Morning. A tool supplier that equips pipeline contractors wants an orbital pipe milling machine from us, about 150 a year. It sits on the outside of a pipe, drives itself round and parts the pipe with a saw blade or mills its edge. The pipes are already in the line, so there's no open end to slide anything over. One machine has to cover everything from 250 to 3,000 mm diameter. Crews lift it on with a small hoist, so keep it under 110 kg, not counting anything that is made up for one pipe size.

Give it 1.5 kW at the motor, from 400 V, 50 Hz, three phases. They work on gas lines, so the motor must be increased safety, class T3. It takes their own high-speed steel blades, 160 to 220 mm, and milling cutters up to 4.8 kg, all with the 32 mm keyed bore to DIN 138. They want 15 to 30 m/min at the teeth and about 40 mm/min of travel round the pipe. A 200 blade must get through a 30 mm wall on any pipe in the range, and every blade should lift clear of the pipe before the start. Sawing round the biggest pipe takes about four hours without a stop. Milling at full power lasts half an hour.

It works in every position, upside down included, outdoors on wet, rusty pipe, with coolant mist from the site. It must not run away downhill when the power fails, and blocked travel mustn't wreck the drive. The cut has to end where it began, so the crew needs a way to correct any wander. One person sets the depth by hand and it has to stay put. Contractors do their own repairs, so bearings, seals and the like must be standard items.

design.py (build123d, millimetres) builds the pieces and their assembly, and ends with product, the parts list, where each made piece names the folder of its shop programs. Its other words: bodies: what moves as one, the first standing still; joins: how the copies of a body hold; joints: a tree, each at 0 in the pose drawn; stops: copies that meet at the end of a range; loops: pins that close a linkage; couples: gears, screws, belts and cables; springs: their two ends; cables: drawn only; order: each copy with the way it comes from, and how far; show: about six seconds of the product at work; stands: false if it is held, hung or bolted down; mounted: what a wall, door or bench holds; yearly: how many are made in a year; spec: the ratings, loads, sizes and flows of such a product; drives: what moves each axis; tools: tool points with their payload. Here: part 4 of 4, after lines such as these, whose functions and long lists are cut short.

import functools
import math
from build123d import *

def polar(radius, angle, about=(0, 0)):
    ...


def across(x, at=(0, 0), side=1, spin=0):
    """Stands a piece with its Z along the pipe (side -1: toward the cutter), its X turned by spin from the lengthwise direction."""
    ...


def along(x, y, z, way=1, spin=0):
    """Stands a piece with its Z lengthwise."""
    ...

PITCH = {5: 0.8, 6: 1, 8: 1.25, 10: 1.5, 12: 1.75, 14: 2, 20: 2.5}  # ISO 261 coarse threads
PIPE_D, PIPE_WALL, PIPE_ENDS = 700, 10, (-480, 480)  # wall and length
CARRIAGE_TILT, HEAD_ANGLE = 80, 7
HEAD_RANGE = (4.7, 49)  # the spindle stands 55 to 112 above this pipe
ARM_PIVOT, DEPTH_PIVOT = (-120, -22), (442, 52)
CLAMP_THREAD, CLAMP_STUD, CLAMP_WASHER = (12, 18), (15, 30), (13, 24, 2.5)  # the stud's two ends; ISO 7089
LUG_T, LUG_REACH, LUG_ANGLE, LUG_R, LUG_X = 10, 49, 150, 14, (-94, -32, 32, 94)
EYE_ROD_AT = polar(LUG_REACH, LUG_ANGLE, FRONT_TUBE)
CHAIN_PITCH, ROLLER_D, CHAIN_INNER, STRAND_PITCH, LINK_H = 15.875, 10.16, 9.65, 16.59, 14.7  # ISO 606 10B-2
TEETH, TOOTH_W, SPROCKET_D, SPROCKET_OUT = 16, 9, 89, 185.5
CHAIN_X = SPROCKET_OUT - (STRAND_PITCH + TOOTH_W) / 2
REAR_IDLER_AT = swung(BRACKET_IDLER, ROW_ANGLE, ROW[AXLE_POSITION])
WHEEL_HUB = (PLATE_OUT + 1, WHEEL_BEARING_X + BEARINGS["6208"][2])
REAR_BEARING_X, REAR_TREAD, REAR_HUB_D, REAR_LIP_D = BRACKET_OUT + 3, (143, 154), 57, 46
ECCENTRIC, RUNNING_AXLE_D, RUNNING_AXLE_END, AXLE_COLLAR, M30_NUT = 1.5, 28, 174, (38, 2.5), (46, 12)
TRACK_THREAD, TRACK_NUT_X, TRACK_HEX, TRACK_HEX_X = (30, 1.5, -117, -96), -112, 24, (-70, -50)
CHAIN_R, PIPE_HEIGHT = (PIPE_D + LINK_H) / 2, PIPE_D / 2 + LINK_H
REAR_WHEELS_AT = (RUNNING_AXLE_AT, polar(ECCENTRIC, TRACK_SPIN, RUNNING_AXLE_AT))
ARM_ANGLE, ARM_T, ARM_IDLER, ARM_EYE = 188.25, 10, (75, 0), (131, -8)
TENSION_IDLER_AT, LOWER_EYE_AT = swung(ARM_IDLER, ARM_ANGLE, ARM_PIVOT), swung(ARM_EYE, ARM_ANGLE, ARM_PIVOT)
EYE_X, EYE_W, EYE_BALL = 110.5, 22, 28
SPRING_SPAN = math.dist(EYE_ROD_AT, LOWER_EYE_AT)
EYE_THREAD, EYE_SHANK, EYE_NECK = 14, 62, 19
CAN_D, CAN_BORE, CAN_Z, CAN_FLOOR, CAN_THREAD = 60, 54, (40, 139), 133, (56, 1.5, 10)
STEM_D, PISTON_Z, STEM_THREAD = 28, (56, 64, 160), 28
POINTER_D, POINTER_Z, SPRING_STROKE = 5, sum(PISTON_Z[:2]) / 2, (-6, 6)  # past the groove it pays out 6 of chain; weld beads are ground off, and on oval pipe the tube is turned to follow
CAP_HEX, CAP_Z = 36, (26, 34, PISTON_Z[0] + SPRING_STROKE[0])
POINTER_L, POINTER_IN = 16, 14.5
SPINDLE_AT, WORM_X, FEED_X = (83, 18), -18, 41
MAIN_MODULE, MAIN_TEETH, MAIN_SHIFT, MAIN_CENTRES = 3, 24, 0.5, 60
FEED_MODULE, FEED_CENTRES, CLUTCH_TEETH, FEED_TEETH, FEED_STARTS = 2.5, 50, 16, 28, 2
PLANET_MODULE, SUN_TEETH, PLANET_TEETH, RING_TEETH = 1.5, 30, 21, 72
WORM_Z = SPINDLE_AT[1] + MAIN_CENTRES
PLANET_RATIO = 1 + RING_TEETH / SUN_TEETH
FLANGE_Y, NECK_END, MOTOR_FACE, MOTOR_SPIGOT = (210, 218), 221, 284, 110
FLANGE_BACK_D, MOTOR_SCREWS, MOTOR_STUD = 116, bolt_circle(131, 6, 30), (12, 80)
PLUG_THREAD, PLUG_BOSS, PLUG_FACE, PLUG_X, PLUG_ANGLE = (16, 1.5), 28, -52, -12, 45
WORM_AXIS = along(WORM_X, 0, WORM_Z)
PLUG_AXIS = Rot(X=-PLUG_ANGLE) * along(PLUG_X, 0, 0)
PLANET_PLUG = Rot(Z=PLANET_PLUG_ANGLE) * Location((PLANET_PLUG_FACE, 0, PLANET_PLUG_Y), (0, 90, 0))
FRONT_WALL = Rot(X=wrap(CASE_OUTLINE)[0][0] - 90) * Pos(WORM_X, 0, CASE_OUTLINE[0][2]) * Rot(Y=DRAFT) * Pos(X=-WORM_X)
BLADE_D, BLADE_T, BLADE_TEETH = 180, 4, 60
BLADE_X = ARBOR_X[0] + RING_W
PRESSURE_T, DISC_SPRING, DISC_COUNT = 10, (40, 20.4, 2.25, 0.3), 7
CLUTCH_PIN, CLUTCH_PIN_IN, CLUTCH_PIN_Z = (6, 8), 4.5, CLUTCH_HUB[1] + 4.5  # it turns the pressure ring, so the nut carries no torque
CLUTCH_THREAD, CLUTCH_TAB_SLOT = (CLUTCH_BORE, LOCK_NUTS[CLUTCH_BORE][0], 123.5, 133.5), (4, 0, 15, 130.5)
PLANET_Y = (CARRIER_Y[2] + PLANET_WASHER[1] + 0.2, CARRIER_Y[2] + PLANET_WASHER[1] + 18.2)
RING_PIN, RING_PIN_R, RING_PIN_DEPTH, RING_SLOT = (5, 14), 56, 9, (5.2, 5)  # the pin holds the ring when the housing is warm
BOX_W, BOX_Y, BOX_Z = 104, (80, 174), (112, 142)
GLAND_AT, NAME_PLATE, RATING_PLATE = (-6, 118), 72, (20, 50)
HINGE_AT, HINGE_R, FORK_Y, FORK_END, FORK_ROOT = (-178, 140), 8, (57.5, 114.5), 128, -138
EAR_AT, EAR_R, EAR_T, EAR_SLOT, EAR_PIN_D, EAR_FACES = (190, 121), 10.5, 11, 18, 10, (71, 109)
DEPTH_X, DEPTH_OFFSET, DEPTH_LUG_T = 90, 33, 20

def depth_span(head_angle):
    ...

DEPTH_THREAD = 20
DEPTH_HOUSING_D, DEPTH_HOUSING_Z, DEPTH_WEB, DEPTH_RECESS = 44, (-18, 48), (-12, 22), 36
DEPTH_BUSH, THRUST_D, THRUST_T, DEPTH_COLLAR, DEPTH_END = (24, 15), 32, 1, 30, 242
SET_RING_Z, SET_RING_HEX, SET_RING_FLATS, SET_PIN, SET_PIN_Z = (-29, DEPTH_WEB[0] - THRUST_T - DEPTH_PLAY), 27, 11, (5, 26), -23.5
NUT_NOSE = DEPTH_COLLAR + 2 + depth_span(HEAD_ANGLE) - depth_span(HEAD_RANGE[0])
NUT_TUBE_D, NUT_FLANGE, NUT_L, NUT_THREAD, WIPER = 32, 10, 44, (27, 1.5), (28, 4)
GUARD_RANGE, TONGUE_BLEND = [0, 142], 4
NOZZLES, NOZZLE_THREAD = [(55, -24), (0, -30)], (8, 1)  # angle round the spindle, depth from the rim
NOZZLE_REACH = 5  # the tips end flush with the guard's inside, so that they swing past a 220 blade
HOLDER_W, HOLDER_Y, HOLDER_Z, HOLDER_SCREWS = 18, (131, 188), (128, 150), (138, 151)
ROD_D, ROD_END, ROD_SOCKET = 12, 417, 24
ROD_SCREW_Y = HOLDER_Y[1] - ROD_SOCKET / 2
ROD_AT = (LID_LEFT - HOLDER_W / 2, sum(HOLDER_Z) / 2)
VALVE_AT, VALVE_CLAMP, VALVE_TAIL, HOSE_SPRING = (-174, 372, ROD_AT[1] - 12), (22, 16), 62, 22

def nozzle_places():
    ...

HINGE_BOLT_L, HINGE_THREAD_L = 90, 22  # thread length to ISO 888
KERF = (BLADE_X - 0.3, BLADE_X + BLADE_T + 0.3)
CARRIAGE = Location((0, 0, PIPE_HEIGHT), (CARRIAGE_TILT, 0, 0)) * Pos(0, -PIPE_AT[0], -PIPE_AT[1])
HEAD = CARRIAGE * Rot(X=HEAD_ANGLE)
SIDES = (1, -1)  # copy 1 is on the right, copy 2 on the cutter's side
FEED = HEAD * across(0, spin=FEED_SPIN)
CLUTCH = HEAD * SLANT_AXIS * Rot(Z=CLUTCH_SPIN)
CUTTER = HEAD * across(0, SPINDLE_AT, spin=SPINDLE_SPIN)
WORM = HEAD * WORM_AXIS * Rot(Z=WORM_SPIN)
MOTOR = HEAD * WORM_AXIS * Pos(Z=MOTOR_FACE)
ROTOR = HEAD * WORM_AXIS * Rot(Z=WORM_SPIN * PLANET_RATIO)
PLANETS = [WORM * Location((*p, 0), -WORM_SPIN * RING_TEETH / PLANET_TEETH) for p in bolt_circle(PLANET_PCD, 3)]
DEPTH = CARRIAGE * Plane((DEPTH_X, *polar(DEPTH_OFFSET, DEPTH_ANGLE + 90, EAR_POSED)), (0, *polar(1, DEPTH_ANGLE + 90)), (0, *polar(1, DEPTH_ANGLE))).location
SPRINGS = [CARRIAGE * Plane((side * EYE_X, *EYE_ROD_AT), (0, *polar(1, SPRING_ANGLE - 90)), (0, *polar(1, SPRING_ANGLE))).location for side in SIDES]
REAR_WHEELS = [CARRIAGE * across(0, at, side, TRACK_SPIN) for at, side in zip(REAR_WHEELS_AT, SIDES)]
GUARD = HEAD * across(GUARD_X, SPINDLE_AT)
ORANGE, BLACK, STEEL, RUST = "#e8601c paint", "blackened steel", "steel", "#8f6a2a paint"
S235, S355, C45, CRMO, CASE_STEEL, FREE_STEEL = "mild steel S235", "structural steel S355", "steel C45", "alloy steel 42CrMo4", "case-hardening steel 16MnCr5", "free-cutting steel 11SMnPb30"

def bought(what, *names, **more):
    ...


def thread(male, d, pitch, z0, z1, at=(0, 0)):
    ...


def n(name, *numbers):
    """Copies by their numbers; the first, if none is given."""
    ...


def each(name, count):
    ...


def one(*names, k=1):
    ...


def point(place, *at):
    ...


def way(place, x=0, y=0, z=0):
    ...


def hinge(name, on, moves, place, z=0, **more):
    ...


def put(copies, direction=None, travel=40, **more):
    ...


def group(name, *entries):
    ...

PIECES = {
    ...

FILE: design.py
    **bought("ISO4762 M6x16", "Lid screw", finish=BLACK), **bought("ISO4032 M6", "Motor nut", finish=BLACK),
    **bought("stud DIN 835 M6 x 80", "Motor stud", material=C45, finish=BLACK, threads=[thread(True, 6, 1, 0, MOTOR_STUD[0]), thread(True, 6, 1, sum(MOTOR_STUD) - 18, sum(MOTOR_STUD))]),
    **bought("ISO4017 M12x25", "Bracket bolt", finish=BLACK), **bought("ISO4017 M10x20", "End bolt", finish="zinc steel"),
    **bought("stud DIN 939 M12 x 30", "Clamp screw", material=C45, finish="zinc steel", threads=[thread(True, 12, PITCH[12], 0, CLAMP_STUD[0]), thread(True, 12, PITCH[12], CLAMP_STUD[0] + 6, sum(CLAMP_STUD))]),
    **bought("heavy slotted spring pin ISO 8752 6 x 20", "Tube dowel", material="spring steel", finish=BLACK),
    **bought("heavy slotted spring pin ISO 8752 6 x 45", "Collar pin", material="spring steel", finish=BLACK),
    **bought("self-adhesive aluminium rating plate 50 x 15", "Rating plate", material="aluminium 6061-T6", finish="aluminium"),
    **bought("self-adhesive aluminium arrow plate 26 x 8", "Arrow plate", material="aluminium 1050-H14", finish="aluminium"),
    **bought("anodised aluminium data plate 74 x 52", "Data plate", material="aluminium 1050-H14", finish="#3a3d40 paint"),
    **bought("round-head grooved pin ISO 8746 2.5 x 6", "Plate rivet", material="cold-heading steel C10C", finish="zinc steel"),
    **bought("ISO4026 M6x8", "Sun screw"), **bought("ISO4026 M5x5", "Rod screw"), **bought("ISO4032 M12", "Clamp nut", finish="zinc steel"), **bought("ISO7089 M12", "Clamp washer", finish="zinc steel"),
    **bought("DIN6799 12", "Stud clip", finish=BLACK), **bought("DIN6799 10", "Eye clip", finish=BLACK), **bought("DIN6799 8", "Ear clip", finish=BLACK),
    **{name: {"bought": "grooved pin ISO 8740 %d x %d" % size, "material": FREE_STEEL, "finish": STEEL} for name, size in (("Pointer pin", (POINTER_D, POINTER_L)), ("Set pin", SET_PIN), ("Clutch pin", CLUTCH_PIN), ("Ring pin", RING_PIN))},
    **bought("thin hexagon nut DIN 936 M30 x 1.5", "Tracking nut", "Cutter nut", material=C45, finish=BLACK, threads=[thread(False, *TRACK_THREAD[:2], 0, M30_NUT[1])]),
    **bought("screw plug DIN 908 M16 x 1.5 with sealing ring", "Oil plug", material=FREE_STEEL, finish=BLACK, threads=[thread(True, *PLUG_THREAD, 0, -10)]),
    **bought("clamping lever M8 x 90", "Clamp lever", material=C45, finish="#55585e paint", threads=[thread(True, 8, PITCH[8], HINGE_THREAD_L - HINGE_BOLT_L, -HINGE_BOLT_L)]),
    **bought("coolant mist valve 0.5 to 7 bar, with Y piece and rod clamp", "Coolant valve", material="aluminium 6061-T6", finish="aluminium",
             threads=[{"male": False, "d": 6, "pitch": 1, "from": [ROD_AT[0] - VALVE_AT[0], VALVE_AT[2] - ROD_AT[1] - 16, 0], "to": [ROD_AT[0] - VALVE_AT[0], VALVE_AT[2] - ROD_AT[1] - 6, 0]},
                      {"male": False, "d": 8, "pitch": 1, "from": [-33, 0, 0], "to": [-21, 0, 0]}]),
    **bought("needle with knob M8 x 1, for the mist valve", "Valve knob", material="PA6", finish="black plastic", threads=[thread(True, 8, 1, 0, -12)]),
    **bought("thumb screw M6 x 14", "Thumb screw", material="PA6", finish="black plastic", threads=[thread(True, 6, 1, 0, -14)]),
    **bought("adjustable spray nozzle M8 x 1", "Nozzle", material="brass C360", finish="nickel", threads=[thread(True, *NOZZLE_THREAD, 0, -NOZZLE_REACH)]),
}

# Threads between made pieces. The upper eyebolt and its cap are left-handed.
# The end bolts, the sun's set screw, the depth nut and the screws and studs in the gear case are set with thread locker
PIECES["Upper eyebolt"]["threads"] = PIECES["Lower eyebolt"]["threads"] = [thread(True, EYE_THREAD, PITCH[14], EYE_NECK, EYE_SHANK)]
PIECES["Spring cap"]["threads"] = [thread(False, EYE_THREAD, PITCH[14], CAP_Z[0], CAP_Z[2]), thread(True, *CAN_THREAD[:2], CAN_Z[0] + 3, CAP_Z[2])]
PIECES["Spring tube"]["threads"] = [thread(False, *CAN_THREAD[:2], CAN_Z[0], CAN_Z[0] + CAN_THREAD[2])]
PIECES["Piston"]["threads"] = [thread(False, EYE_THREAD, PITCH[14], PISTON_Z[2] - STEM_THREAD, PISTON_Z[2])]
PIECES["Running axle"]["threads"] = [thread(True, *TRACK_THREAD)]
PIECES["Clutch shaft"]["threads"] = [thread(True, *CLUTCH_THREAD)]
PIECES["Depth screw"]["threads"] = [thread(True, DEPTH_THREAD, PITCH[DEPTH_THREAD], DEPTH_COLLAR + 3, DEPTH_END)]
PIECES["Depth nut"]["threads"] = [thread(False, DEPTH_THREAD, PITCH[DEPTH_THREAD], WIPER[1] + 0.5, NUT_L), thread(True, *NUT_THREAD, NUT_FLANGE + 3, NUT_L)]
PIECES["Rod holder"]["threads"] = [thread(False, 5, PITCH[5], HOLDER_Z[1], ROD_AT[1] + ROD_D / 2, (ROD_AT[0], ROD_SCREW_Y))]
PIECES["Nut tube"]["threads"] = [thread(False, *NUT_THREAD, NUT_FLANGE, NUT_L + 3)]

BOTH = ((1, "right", 1), (2, "left", -1))
BODIES = {
    "pipe": one("Pipe", "Pipe offcut"),
    "carriage": one("Right plate", "Left plate", "Data plate", "Running axle", "Axle bush", "Tracking spacer", "Tracking nut", "Idler axle", "Tension axle", "Eye rod", "Depth stud", "Stud clip")
    + each("Plate rivet", 4) + each("Tube flange", 4) + each("Lug", 4) + each("Tube screw", 16) + each("Tube dowel", 8) + each("Bracket bolt", 6)
    + [c for name in ("Cross tube", "Pivot bush", "Bracket", "Rear bearing inner", "Wheel collar", "Collar pin", "Chain", "Axle clip") for c in each(name, 2)] + n("End washer", 3, 4) + n("End bolt", 3, 4) + n("Eye clip", 5, 6),
    "head": one("Gear case", "Lid", "Seal cover", "Spindle seal", "Worm seal", "Carrier seal", "Blind cover", "Worm cover", "Clutch cover", "Bearing retainer", "Clutch front cup", "Clutch rear cup", "Worm front bearing", "Rating plate", "Ring gear",
                "Planetary housing", "Motor stator", "Cable gland", "Ear pin", "Ring pin", "Seal cover O-ring", "Blind cover O-ring", "Worm cover O-ring", "Spindle shim", "Cup spacer", "Clamp lever", "Rod holder", "Rod screw", "Coolant rod", "Coolant valve", "Valve knob", "Thumb screw")
    + [c for name in ("Trunnion", "Shaft bush", "Wheel ring", "Wheel bearing inner", "Pivot circlip", "Oil plug", "Clamp screw", "Clamp nut", "Ear clip", "Feed seal", "Feed cup", "Spindle left cup", "Spindle right cup", "Worm rear cup", "Cup shim", "Holder screw") for c in each(name, 2)]
    + each("Feed O-ring", 3) + each("Feed shim", 3) + each("Clamp washer", 4) + each("Lid screw", 9) + each("Trunnion screw", 8) + each("Cover screw", 12) + each("Thrust screw", 12) + each("Motor stud", 6) + each("Motor nut", 6),
    "spindle": one("Spindle", "Main wheel", "Feed worm", "Spindle spacer", "Cone spacer", "Cutter key", "Saw blade", "Cutter nut") + each("Spindle key", 2) + each("Spindle left cone", 2) + each("Spindle right cone", 2) + each("Cutter ring", 2) + one("End washer", "End bolt", k=7),
    "main worm": one("Main worm", "Worm lock washer", "Worm nut", "Carrier key", "Carrier") + each("Worm rear cone", 2) + each("Planet pin", 3) + each("Planet washer", 3),
    **{f"planet {k}": one("Planet", "Needle bearing", k=k) for k in (1, 2, 3)},
    "motor rotor": one("Motor rotor", "Sun", "Motor key", "Sun screw"),
    "clutch shaft": one("Clutch shaft", "Clutch wheel", "Clutch pin", "Pressure ring", "Clutch lock washer", "Clutch nut", "Clutch ring", "Clutch front cone", "Clutch rear cone") + each("Disc spring", DISC_COUNT),
    "feed shaft": one("Feed shaft", "Feed wheel", "Feed key", "Feed spacer") + [c for name in ("Feed cone", "Drive sprocket", "Sprocket key", "End washer", "End bolt") for c in each(name, 2)],
    "depth housing": one("Depth housing", "Depth lug") + each("Depth bush", 2) + each("Thrust washer", 2),
    "depth screw": one("Depth screw", "Set ring", "Set pin"),
    "nut tube": one("Nut tube", "Depth nut", "Wiper"),
    "guard": one("Guard", "Arrow plate") + each("Nozzle", 2),
}
ORBIT = Location((0, 0, PIPE_HEIGHT)) * across(0)
HEAD_TRAVEL = [a - HEAD_ANGLE for a in HEAD_RANGE]
DEPTH_TRAVEL = sorted(round(depth_span(a) - depth_span(HEAD_ANGLE), 2) for a in HEAD_RANGE)
JOINTS = [
    hinge("orbit", "pipe", "carriage", ORBIT),
    hinge("head pivot", "carriage", "head", CARRIAGE * across(0), range=HEAD_TRAVEL, holds_by=one("Depth screw", "Depth nut")),
    hinge("spindle", "head", "spindle", CUTTER),
    hinge("main worm", "head", "main worm", WORM, SPINDLE_AT[0]),
    *[hinge(f"planet {k}", "main worm", f"planet {k}", place, sum(PLANET_Y) / 2) for k, place in enumerate(PLANETS, 1)],
    hinge("motor", "head", "motor rotor", MOTOR, 100),
    hinge("clutch shaft", "head", "clutch shaft", CLUTCH, 40),
    hinge("feed shaft", "head", "feed shaft", FEED),
    hinge("depth housing", "head", "depth housing", HEAD * across(DEPTH_X, EAR_AT)),
    hinge("depth crank", "depth housing", "depth screw", DEPTH, DEPTH_WEB[0]),
    {**hinge("depth nut", "depth housing", "nut tube", DEPTH, NUT_NOSE + NUT_L / 2), "type": "slide", "range": DEPTH_TRAVEL},
    hinge("guard", "head", "guard", HEAD * along(HINGE_AT[0], SPINDLE_AT[0], HINGE_AT[1]), range=GUARD_RANGE, holds_by=one("Guard", "Lid")),
]
LOOPS = [{"between": ["nut tube", "carriage"], "at": point(CARRIAGE, DEPTH_X, *DEPTH_PIVOT), "axis": [1, 0, 0]}]
ORBIT_RATIO = TEETH * CHAIN_PITCH / (2 * math.pi * CHAIN_R)
COUPLES = [
    {"follows": "main worm", "drive": "spindle", "ratio": MAIN_TEETH, "between": one("Main worm", "Main wheel")},
    *[{"follows": f"planet {k}", "drive": "main worm", "ratio": -RING_TEETH / PLANET_TEETH, "between": [f"Planet-{k}", "Ring gear-1"], "planet": True} for k in (1, 2, 3)],
    {"follows": "motor", "drive": "main worm", "ratio": PLANET_RATIO, "between": one("Sun", "Planet"), "planet": True},
    {"follows": "spindle", "drive": "clutch shaft", "ratio": -CLUTCH_TEETH / FEED_STARTS, "between": one("Feed worm", "Clutch wheel")},
    {"follows": "clutch shaft", "drive": "feed shaft", "ratio": FEED_TEETH, "between": one("Clutch shaft", "Feed wheel")},
    {"follows": "feed shaft", "drive": "orbit", "ratio": 1 / ORBIT_RATIO, "between": one("Drive sprocket", "Pipe"), "belt": "Chain-1"},
    {"follows": "depth crank", "drive": "depth nut", "ratio": -360 / PITCH[DEPTH_THREAD], "between": one("Depth screw", "Depth nut")},
]
JOINS = [
    *[[f"Tube flange-{k}", f"Cross tube-{(k + 1) // 2}", "weld"] for k in (1, 2, 3, 4)], *[[c, "Cross tube-1", "weld"] for c in each("Lug", 4)], [*one("Depth lug", "Depth housing"), "weld"], [*one("Depth stud", "Right plate"), "weld"],  # MAG fillet welds
    ["Pivot bush-1", "Right plate-1", "press"], ["Pivot bush-2", "Left plate-1", "press"],
    *[[*one("Idler bush", "Idler", k=k), "press"] for k in (1, 2, 3, 4)], *[[c, "Depth housing-1", "press"] for c in each("Depth bush", 2)],
    *[[c, f"Tube flange-{k}", "press"] for c, k in zip(each("Tube dowel", 8), (1, 1, 3, 3, 2, 2, 4, 4))], [*one("Rating plate", "Gear case"), "glue"], [*one("Arrow plate", "Guard"), "glue"],
    *[[c, "Right plate-1", "press"] for c in each("Plate rivet", 4)], *[[c, "Running axle-1", "press"] for c in each("Collar pin", 2)],
    *[[*one(*names), "press"] for names in (("Axle bush", "Bracket"), ("Worm seal", "Gear case"), ("Carrier seal", "Bearing retainer"))],
    *[[f"Planet pin-{k}", "Carrier-1", "press"] for k in (1, 2, 3)], *[[*one("Needle bearing", "Planet", k=k), "press"] for k in (1, 2, 3)],
    *[[*one(*names), "press"] for names in (("Ring gear", "Planetary housing"), ("Carrier", "Main worm"), ("Spindle seal", "Seal cover"), ("Wiper", "Depth nut"), ("Ring pin", "Gear case"), ("Clutch pin", "Clutch shaft"), ("Set pin", "Depth screw"))],
    *[[c, shaft + "-1", "press"] for place, shaft, count in (("Spindle left", "Spindle", 2), ("Spindle right", "Spindle", 2), ("Feed", "Feed shaft", 2), ("Worm rear", "Main worm", 2), ("Clutch front", "Clutch shaft", 1), ("Clutch rear", "Clutch shaft", 1))
      for c in each(place + " cone", count)],
]
STOPS = [{"joint": "head pivot", "at": at, "between": one("Blind cover", "Right plate")} for at in HEAD_TRAVEL] + [{"joint": "guard", "at": at, "between": one("Guard", "Lid")} for at in GUARD_RANGE]
SPRING_LIST = []


def arm_swing(span):
    """The angle at a tension arm's pivot between its two eyes."""
    a, b = math.dist(ARM_PIVOT, EYE_ROD_AT), math.hypot(*ARM_EYE)
    return math.degrees(math.acos((a**2 + b**2 - span**2) / (2 * a * b)))


ARM_RANGE = [round(arm_swing(SPRING_SPAN + stroke) - arm_swing(SPRING_SPAN), 2) for stroke in SPRING_STROKE]

for k, side, sign in BOTH:
    unit = SPRINGS[k - 1]
    BODIES |= {
        f"{side} drive wheel": one("Drive wheel", "Wheel bearing outer", k=k), f"{side} rear wheel": one("Rear wheel", "Rear bearing outer", k=k),
        f"{side} rear idler": one("Idler", "Idler bush", k=k), f"{side} tension idler": one("Idler", "Idler bush", k=k + 2),
        f"{side} arm": one("Arm plate", "Arm link", "Arm sleeve", "Arm axle", "Eye pin", "Eye spacer", "Eye clip", k=k) + one("Arm plate", "Eye clip", k=k + 2) + one("End washer", "End bolt", k=k + 4),
        f"{side} spring tube": one("Upper eyebolt", "Spring cap", "Spring tube", "Tension spring", k=k), f"{side} piston": one("Piston", "Pointer pin", "Lower eyebolt", k=k),
    }
    # Turning a spring tube on its eyebolts lengthens it by 42 or shortens it by 14. The chain is made up as short as will close with the tube right out,
    # so that it comes taut by about 18; only the spring's stroke is a joint
    JOINTS += [
        hinge(f"{side} drive wheel", "head", f"{side} drive wheel", FEED, sign * sum(WHEEL_HUB) / 2),
        hinge(f"{side} rear wheel", "carriage", f"{side} rear wheel", CARRIAGE * across(sign * sum(REAR_TREAD) / 2, REAR_WHEELS_AT[k - 1])),
        hinge(f"{side} rear idler", "carriage", f"{side} rear idler", CARRIAGE * across(sign * CHAIN_X, REAR_IDLER_AT)),
        hinge(f"{side} arm", "carriage", f"{side} arm", CARRIAGE * across(sign * 70, ARM_PIVOT), range=ARM_RANGE),
        hinge(f"{side} tension idler", f"{side} arm", f"{side} tension idler", CARRIAGE * across(sign * CHAIN_X, TENSION_IDLER_AT)),
        hinge(f"{side} spring eye", "carriage", f"{side} spring tube", CARRIAGE * across(sign * EYE_X, EYE_ROD_AT)),
        {**hinge(f"{side} spring", f"{side} spring tube", f"{side} piston", unit, POINTER_Z), "type": "slide", "range": list(SPRING_STROKE)},
    ]
    LOOPS += [{"between": [f"{side} piston", f"{side} arm"], "at": point(CARRIAGE, sign * EYE_X, *LOWER_EYE_AT), "axis": [1, 0, 0]}]
    COUPLES += [{"follows": f"{side} {which} idler", "drive": "feed shaft", "ratio": -1, "between": [f"Idler-{j}", f"Drive sprocket-{k}"], "belt": f"Chain-{k}", "crossed": True} for which, j in (("rear", k), ("tension", k + 2))]
    STOPS += [{"joint": f"{side} spring", "at": at, "between": one("Piston", stop, k=k)} for at, stop in zip(SPRING_STROKE, ("Spring cap", "Spring tube"))]
    JOINS += [[*one("Arm sleeve", plate, k=k), "weld"] for plate in ("Arm plate", "Arm link")] + [[f"Arm axle-{k}", plate, "press"] for plate in (f"Arm link-{k}", f"Arm plate-{k + 2}")]
    JOINS += [[*one(*names, k=k), "press"] for names in (("Wheel bearing outer", "Drive wheel"), ("Rear bearing outer", "Rear wheel"), ("Feed seal", "Trunnion"), ("Shaft bush", "Trunnion"), ("Pointer pin", "Piston"))]
    SPRING_LIST += [{"copy": f"Tension spring-{k}", "from": [f"{side} piston", point(unit, 0, 0, PISTON_Z[1])], "to": [f"{side} spring tube", point(unit, 0, 0, CAN_FLOOR)]}]

# ---------------------------------------------------------------- order of assembly

RIGHT, LEFT = [1, 0, 0], [-1, 0, 0]
OUT = {1: RIGHT, 2: LEFT}
UP, REAR, FRONT = way(HEAD, z=1), way(HEAD, y=1), way(HEAD, y=-1)
SLANT_OUT, SLANT_IN = way(CLUTCH, z=-1), way(CLUTCH, z=1)
CRANK_END, NUT_END = way(DEPTH, z=-1), way(DEPTH, z=1)
EYE_UP, EYE_DOWN = way(SPRINGS[0], z=-1), way(SPRINGS[0], z=1)


def in_turn(direction, *copies, travel=60):
    return [put(c, direction, travel) for c in copies]


def moves(frame, *vectors):
    return [way(frame, *v) for v in vectors]


def sealed(cover, ring, direction, *more):
    """A cover with its O-ring on its spigot."""
    return group(cover, put(cover), put(ring, direction, 12), *more)


DRAWN_BACK = {copy: way(CLUTCH, z=-42) for copy in BODIES["clutch shaft"] + one("Clutch front cup", "Clutch rear cup")}  # until the throated wheel is in; then its worm is screwed home
GEAR_HEAD = group(
    "gear head",
    put("Gear case-1"),
    group("clutch", put("Clutch shaft-1"), put("Clutch wheel-1", SLANT_IN, 90), put("Clutch pin-1", way(CLUTCH, x=1), 10),
          *in_turn(SLANT_IN, "Pressure ring-1", *each("Disc spring", DISC_COUNT), *one("Clutch lock washer", "Clutch nut", "Clutch ring"), one("Clutch rear cone", "Clutch rear cup"), travel=90), put(one("Clutch front cone", "Clutch front cup"), SLANT_OUT)),
    put("@clutch", SLANT_OUT, 215),
    put("Feed wheel-1", path=moves(HEAD, (-52, 0, 0), (0, 98, 20), (0, 0, 150)), aside=DRAWN_BACK),
    group("feed shaft", put("Feed shaft-1"), put("Feed key-1", way(FEED, x=1), 10), put(one("Feed cone", "Feed cup", k=2), LEFT, 100)),
    put("@feed shaft", LEFT, 300), *in_turn(RIGHT, "Feed spacer-1", one("Feed cone", "Feed cup"), travel=125),
    *[step for k in (1, 2) for step in (sealed(f"Trunnion-{k}", f"Feed O-ring-{k}", OUT[3 - k], put(f"Feed seal-{k}", OUT[3 - k], 20), put(f"Shaft bush-{k}", OUT[k], 25)),
                                        *in_turn(OUT[k], f"Feed shim-{k}", f"@Trunnion-{k}", travel=90), put(n("Trunnion screw", *range(4 * k - 3, 4 * k + 1)), OUT[k], 20))],
    sealed("Clutch cover-1", "Feed O-ring-3", SLANT_IN), *in_turn(SLANT_OUT, "Feed shim-3", "@Clutch cover-1"), put(n("Thrust screw", 5, 6, 7, 8), SLANT_OUT, 20),
    put("Feed worm-1", path=moves(HEAD, (-52, 0, 0), (0, 14, 0), (0, 0, 140)), lead=-math.pi * FEED_MODULE * FEED_STARTS, at=point(CUTTER)),
    put("Main wheel-1", path=moves(HEAD, (0, 0, 20), (0, 15.5, 0), (0, 0, 120))),
    group("spindle", put("Spindle-1"), *in_turn(RIGHT, one("Spindle left cone", "Spindle left cup", k=2), one("Spindle left cone", "Spindle left cup"), "Spindle spacer-1", travel=220),
          *[put(f"Spindle key-{k}", way(CUTTER, x=side), 10) for k, side in enumerate(SIDES, 1)]),
    put("@spindle", LEFT, 220),
    sealed("Seal cover-1", "Seal cover O-ring-1", RIGHT), *in_turn(LEFT, "Spindle shim-1", "@Seal cover-1", travel=145), put(n("Cover screw", *range(7, 13)), LEFT, 20), put("Spindle seal-1", LEFT, 135),
    sealed("Blind cover-1", "Blind cover O-ring-1", LEFT),
    *in_turn(RIGHT, one("Spindle right cone", "Spindle right cup", k=2), one("Cone spacer", "Cup spacer"), "Cup shim-1", one("Spindle right cone", "Spindle right cup"), "End washer-7", "End bolt-7", "@Blind cover-1", each("Cover screw", 6)),
    put("Main worm-1", REAR, 245, lead=math.pi * MAIN_MODULE, at=point(WORM)), put("Worm front bearing-1", FRONT, 60),
    # A stepped drift sets the seal to its depth. The cones go on warm, with the worm backed through the open front bore.
    *in_turn(REAR, "Worm seal-1", one("Worm rear cone", "Worm rear cup", k=2), one("Worm rear cone", "Worm rear cup"), travel=80),
    put("Worm lock washer-1", path=moves(WORM, (0, 0, 15), (1, 0, 0), (0, 0, 25))), put("Worm nut-1", REAR),
    sealed("Worm cover-1", "Worm cover O-ring-1", REAR), put("@Worm cover-1", FRONT, 60), put(each("Thrust screw", 4), FRONT, 20),
    group("retainer", put("Bearing retainer-1"), put("Carrier seal-1", REAR, 15)), *in_turn(REAR, "Cup shim-2", "@retainer", n("Thrust screw", 9, 10, 11, 12), "Ring pin-1"),
    put("Carrier key-1", path=moves(WORM, (8, 0, 0), (0, 0, 30))),
    group("carrier", put("Carrier-1"), *[step for k in (1, 2, 3) for step in (group(f"planet {k}", put(f"Planet-{k}"), put(f"Needle bearing-{k}", REAR, 20), put(f"Planet pin-{k}", REAR, 35), put(f"Planet washer-{k}", FRONT, 15)), put(f"@planet {k}", REAR, 20))]),
    put("@carrier", REAR),
    group("ring", put("Planetary housing-1"), put("Ring gear-1", FRONT)), put("@ring", REAR),
    group("motor", put(one("Motor stator", "Motor rotor")), put("Motor key-1", way(ROTOR, x=1), 10), put("Sun-1", FRONT, 60), put("Sun screw-1", way(ROTOR, x=-1), 12), put("Cable gland-1", REAR, 15), put(each("Motor stud", 6), FRONT, 15)),
    put("@motor", REAR, 90), *[put(f"Motor nut-{k}", path=moves(HEAD * WORM_AXIS, (0, 0, -8), (*at, 0))) for k, at in enumerate(MOTOR_SCREWS, 1)],
    put("Oil plug-1", way(HEAD * PLUG_AXIS, z=-1), 15), put("Oil plug-2", way(HEAD * WORM_AXIS * PLANET_PLUG, z=1), 20),
    put("Rating plate-1", way(HEAD * FRONT_WALL, z=1), 5), put("Lid-1", UP, 30), put(each("Lid screw", 9), UP, 45),
    *[step for k in (1, 2) for step in in_turn(OUT[k], f"Clamp screw-{k}", f"Clamp washer-{k + 2}", travel=40)],
)


def tension_arm(k):
    welded = group(f"welded arm {k}", put(f"Arm plate-{k}"), *in_turn(OUT[k], *one("Arm sleeve", "Arm link", k=k)))
    return group(f"arm {k}", welded, put(f"@welded arm {k}"), put(f"Arm axle-{k}", OUT[k], 110), put(f"Arm plate-{k + 2}", OUT[k], 70))


def spring_unit(k):
    """The cap is screwed home first: it presses the piston down until the pointer's hole stands in the slot."""
    return group(f"spring unit {k}", put(f"Spring tube-{k}"), *in_turn(EYE_UP, *one("Tension spring", "Piston", k=k), travel=125), *in_turn(EYE_UP, *one("Spring cap", "Upper eyebolt", k=k)),
                 put(f"Pointer pin-{k}", way(SPRINGS[0], x=1), 20), put(f"Lower eyebolt-{k}", EYE_DOWN, 50))


def clip_on(copies, spin=0):
    return put(copies, way(CARRIAGE, 0, *polar(-1, spin)), 14)


CARRIAGE_STEPS = [
    GEAR_HEAD, put("@gear head"),
    group("depth housing", put("Depth housing-1"), put("Depth lug-1", way(DEPTH, x=-1), 20), put("Depth bush-1", NUT_END, 45), put("Depth bush-2", CRANK_END, 25)),
    group("nut tube", put("Nut tube-1"), *in_turn(CRANK_END, *one("Depth nut", "Wiper"))),
    group("depth unit", put("Depth screw-1"), *in_turn(CRANK_END, "Thrust washer-1", "@depth housing", "Thrust washer-2", "Set ring-1", travel=100), put("Set pin-1", way(DEPTH, x=1), 30), put("@nut tube", NUT_END, 210)),
    put("@depth unit", UP, 140), put("Ear pin-1", RIGHT, 60), put(each("Ear clip", 2), REAR, 14),
    group("right plate", put("Right plate-1"), put(one("Pivot bush", "Depth stud"), LEFT, 20), *in_turn(RIGHT, "Data plate-1", each("Plate rivet", 4), travel=10)), put("@right plate", RIGHT, 110), clip_on("Stud clip-1", 90),
    *[step for k in (1, 2) for step in (group(f"cross tube {k}", put(f"Cross tube-{k}"), *[put(each("Lug", 4), way(CARRIAGE, 0, *polar(1, LUG_ANGLE)), 30)] * (k == 1), put(f"Tube flange-{2 * k - 1}", RIGHT), put(f"Tube flange-{2 * k}", LEFT)), put(f"@cross tube {k}", LEFT, 20))],
    put(each("Tube dowel", 4), RIGHT, 25), put(each("Tube screw", 8), RIGHT, 20),
    group("left plate", put("Left plate-1"), put("Pivot bush-2", RIGHT, 20)), put("@left plate", LEFT, 130), put(n("Tube dowel", 5, 6, 7, 8), LEFT, 25), put(n("Tube screw", *range(9, 17)), LEFT, 20),
    group("bracket 2", put("Running axle-1"), *in_turn(RIGHT, "Bracket-2", *one("Tracking spacer", "Tracking nut"), travel=320)), put("@bracket 2", way(CARRIAGE, z=-1), 80), put(n("Bracket bolt", 2, 4, 6), LEFT),
    put("Idler axle-1", LEFT, 370),
    group("bracket 1", put("Bracket-1"), put("Axle bush-1", LEFT, 25)), *in_turn(RIGHT, "@bracket 1", n("Bracket bolt", 1, 3, 5)),
    *[step for k in (1, 2) for step in (tension_arm(k), put(f"@arm {k}", way(CARRIAGE, y=-1), 60))],
    put("Tension axle-1", RIGHT, 290), *[put(f"Axle clip-{k}", OUT[k], 8) for k in (1, 2)],
    *[step for k in (1, 2) for step in (spring_unit(k), put(f"@spring unit {k}", way(SPRINGS[0], x=1), 70))], put("Eye rod-1", RIGHT, 260),
]
for k in (1, 2):
    CARRIAGE_STEPS += [
        *in_turn(OUT[k], *one("Clamp washer", "Clamp nut", k=k)),
        group(f"rear wheel {k}", put(f"Rear wheel-{k}"), put(one("Rear bearing inner", "Rear bearing outer", k=k), OUT[k], 25)),
        *in_turn(OUT[k], f"@rear wheel {k}", f"Wheel collar-{k}"), put(f"Collar pin-{k}", way(REAR_WHEELS[0], y=-1), 50),
        group(f"drive wheel {k}", put(f"Drive wheel-{k}"), put(one("Wheel bearing inner", "Wheel bearing outer", k=k), OUT[k], 25)),
        *in_turn(OUT[k], f"Wheel ring-{k}", f"@drive wheel {k}", f"Pivot circlip-{k}"), put(f"Sprocket key-{k}", way(FEED, x=1), 10), put(f"Drive sprocket-{k}", OUT[k]),
        *[step for j in (k, k + 2) for step in (group(f"idler {j}", put(f"Idler-{j}"), put(f"Idler bush-{j}", OUT[3 - k], 45)), put(f"@idler {j}", OUT[k], 50))],
        *in_turn(OUT[k], n("End washer", k, k + 2, k + 4), n("End bolt", k, k + 2, k + 4), travel=30),
        clip_on(f"Eye clip-{k + 4}"), put(f"Eye spacer-{k}", way(CARRIAGE, y=-1)), put(f"Eye pin-{k}", OUT[k], 130), clip_on(n("Eye clip", k, k + 2)),
    ]
CARRIAGE_STEPS += [
    put("Cutter key-1", way(CUTTER, x=1), 20), *in_turn(LEFT, "Cutter ring-1", "Saw blade-1", "Cutter ring-2", "Cutter nut-1", "Rod holder-1", each("Holder screw", 2)),
    *in_turn(REAR, *one("Coolant rod", "Coolant valve"), travel=70), put("Valve knob-1", LEFT, 15), put(one("Rod screw", "Thumb screw"), UP, 15),
    group("guard", put("Guard-1"), put("Arrow plate-1", LEFT, 5), *[put(f"Nozzle-{k}", way(GUARD * p, z=1), 15) for k, p in enumerate(nozzle_places(), 1)]), put("@guard", LEFT, 80), put("Clamp lever-1", FRONT, 95),
]
ORDER = [put(one("Pipe", "Pipe offcut")), group("machine", *CARRIAGE_STEPS), put("@machine", way(CARRIAGE, z=1), 150), put(each("Chain", 2), in_place="wound")]  # each chain is led round open, and closed with its pin


def lead(body, frame, *points):
    """A cable's way through points of one frame, each with its direction."""
    around = [(points[max(k - 1, 0)], points[min(k + 1, len(points) - 1)]) for k in range(len(points))]
    return [[body, point(frame, *p), way(frame, *(Vector(*b) - Vector(*a)).normalized())] for p, (a, b) in zip(points, around)]


GLAND_TIP = (WORM_X + GLAND_AT[0], MOTOR_FACE + BOX_Y[1] + 50, WORM_Z + GLAND_AT[1])
Y_PIECE = [point(along(*VALVE_AT) * Location((0, 0, -48), (w * 145, 0, 0)), 0, 0, 18) for w in (1, -1)]
NOZZLE_ENDS = [[["guard", point(GUARD * p, 0, 0, 22), way(GUARD * p, z=-1)]] for p in nozzle_places()]
MACHINE_GRAMS, PIPE_GRAMS = 95000, round(7.85e-3 * math.pi * (PIPE_D - PIPE_WALL) * PIPE_WALL * (PIPE_ENDS[1] - KERF[1]))

product = {
    "name": "Orbital pipe milling machine",
    "yearly": 150,
    "pieces": PIECES,
    "bodies": BODIES,
    "joins": JOINS,
    "joints": JOINTS,
    "stops": STOPS,
    "loops": LOOPS,
    "couples": COUPLES,
    "springs": SPRING_LIST,
    # One motor: 5 N m at 2,860 rpm; 81.6 : 1 and two thirds efficiency at the spindle. Through the couples it also drives
    # the orbit, at 40 mm a minute. The chains' grip limits that to 1,350 N m on this pipe at a friction of 0.15, of which the machine's weight
    # takes 450; on the smallest pipe they grip with 2.7 kN, of which it takes 1.6.
    "drives": [{"joint": "spindle", "by": one("Motor stator", "Motor rotor"), "rated": 270, "peak": 600, "speed": 210}],
    "tools": [{"on": "Spindle-1", "at": point(CUTTER, 0, 0, BLADE_X + BLADE_T / 2), "payload_kg": 4.8}],
    # Supply: 400 V, three phases and earth, 3.4 A, from separate switchgear with the reversing switch, overload relay and restart lock.
    # Motor: switched there, over the 10 m cable 4 G 2.5 to its terminal box. There is no brake, encoder, sensor or board.
    # Coolant mist comes by the thin hose to the valve, and goes on by two flexible lines to the nozzles.
    "cables": [
        {"d": 13, "finish": "black rubber", "through": lead("head", HEAD, (GLAND_TIP[0], GLAND_TIP[1] - 50, GLAND_TIP[2]), GLAND_TIP, (-28, 535, 228), (-24, 480, 256), (5, 409, 250), (90, 250, 240), (200, 79, 240), (370, -114, 240), (622, -257, 240))},
        {"d": 5, "finish": "black rubber", "through": lead("head", HEAD, (VALVE_AT[0], VALVE_AT[1] + VALVE_TAIL + HOSE_SPRING, VALVE_AT[2]), (-179, 468, 128), (-218, 495, 130), (-283, 511, 130), (-361, 489, 130), (-416, 407, 130), (-428, 276, 130), (-395, 42, 130), (-359, -186, 130))},
        {"d": 9, "finish": "stainless steel", "through": lead("head", HEAD, Y_PIECE[0], (-182, 280, 158), (-189, 225, 168)) + NOZZLE_ENDS[0]},
        {"d": 9, "finish": "stainless steel", "through": lead("head", HEAD, Y_PIECE[1], (-158, 282, 98), (-140, 281, 67), (-153, 282, 37), (-181, 263, 24)) + NOZZLE_ENDS[1]},  # its bow is the slack for the open guard
    ],
    "order": ORDER,
    "show": [{"move": {"head pivot": 38}, "seconds": 0.9}, {"move": {"orbit": -90, "guard": 110}, "seconds": 1.3}, {"move": {"guard": 0}, "seconds": 0.6}, {"move": {"head pivot": 0, "orbit": -89}, "seconds": 0.9}, {"move": {"orbit": 0}, "seconds": 3}],
    "stands": False,
    "mounted": one("Pipe", "Pipe offcut"),
    "spec": {"grams": MACHINE_GRAMS + 2 * PIECES["Chain"]["grams"] + PIPE_GRAMS, "volts": 400, "watts": 2000,
             "flows": [{"of": "water", "bar": 7, "in": point(GUARD * p, 0, 0, 21), "out": point(GUARD * p, 0, 0, 1 - NOZZLE_REACH), "bore": 1.5} for p in nozzle_places()]},
}
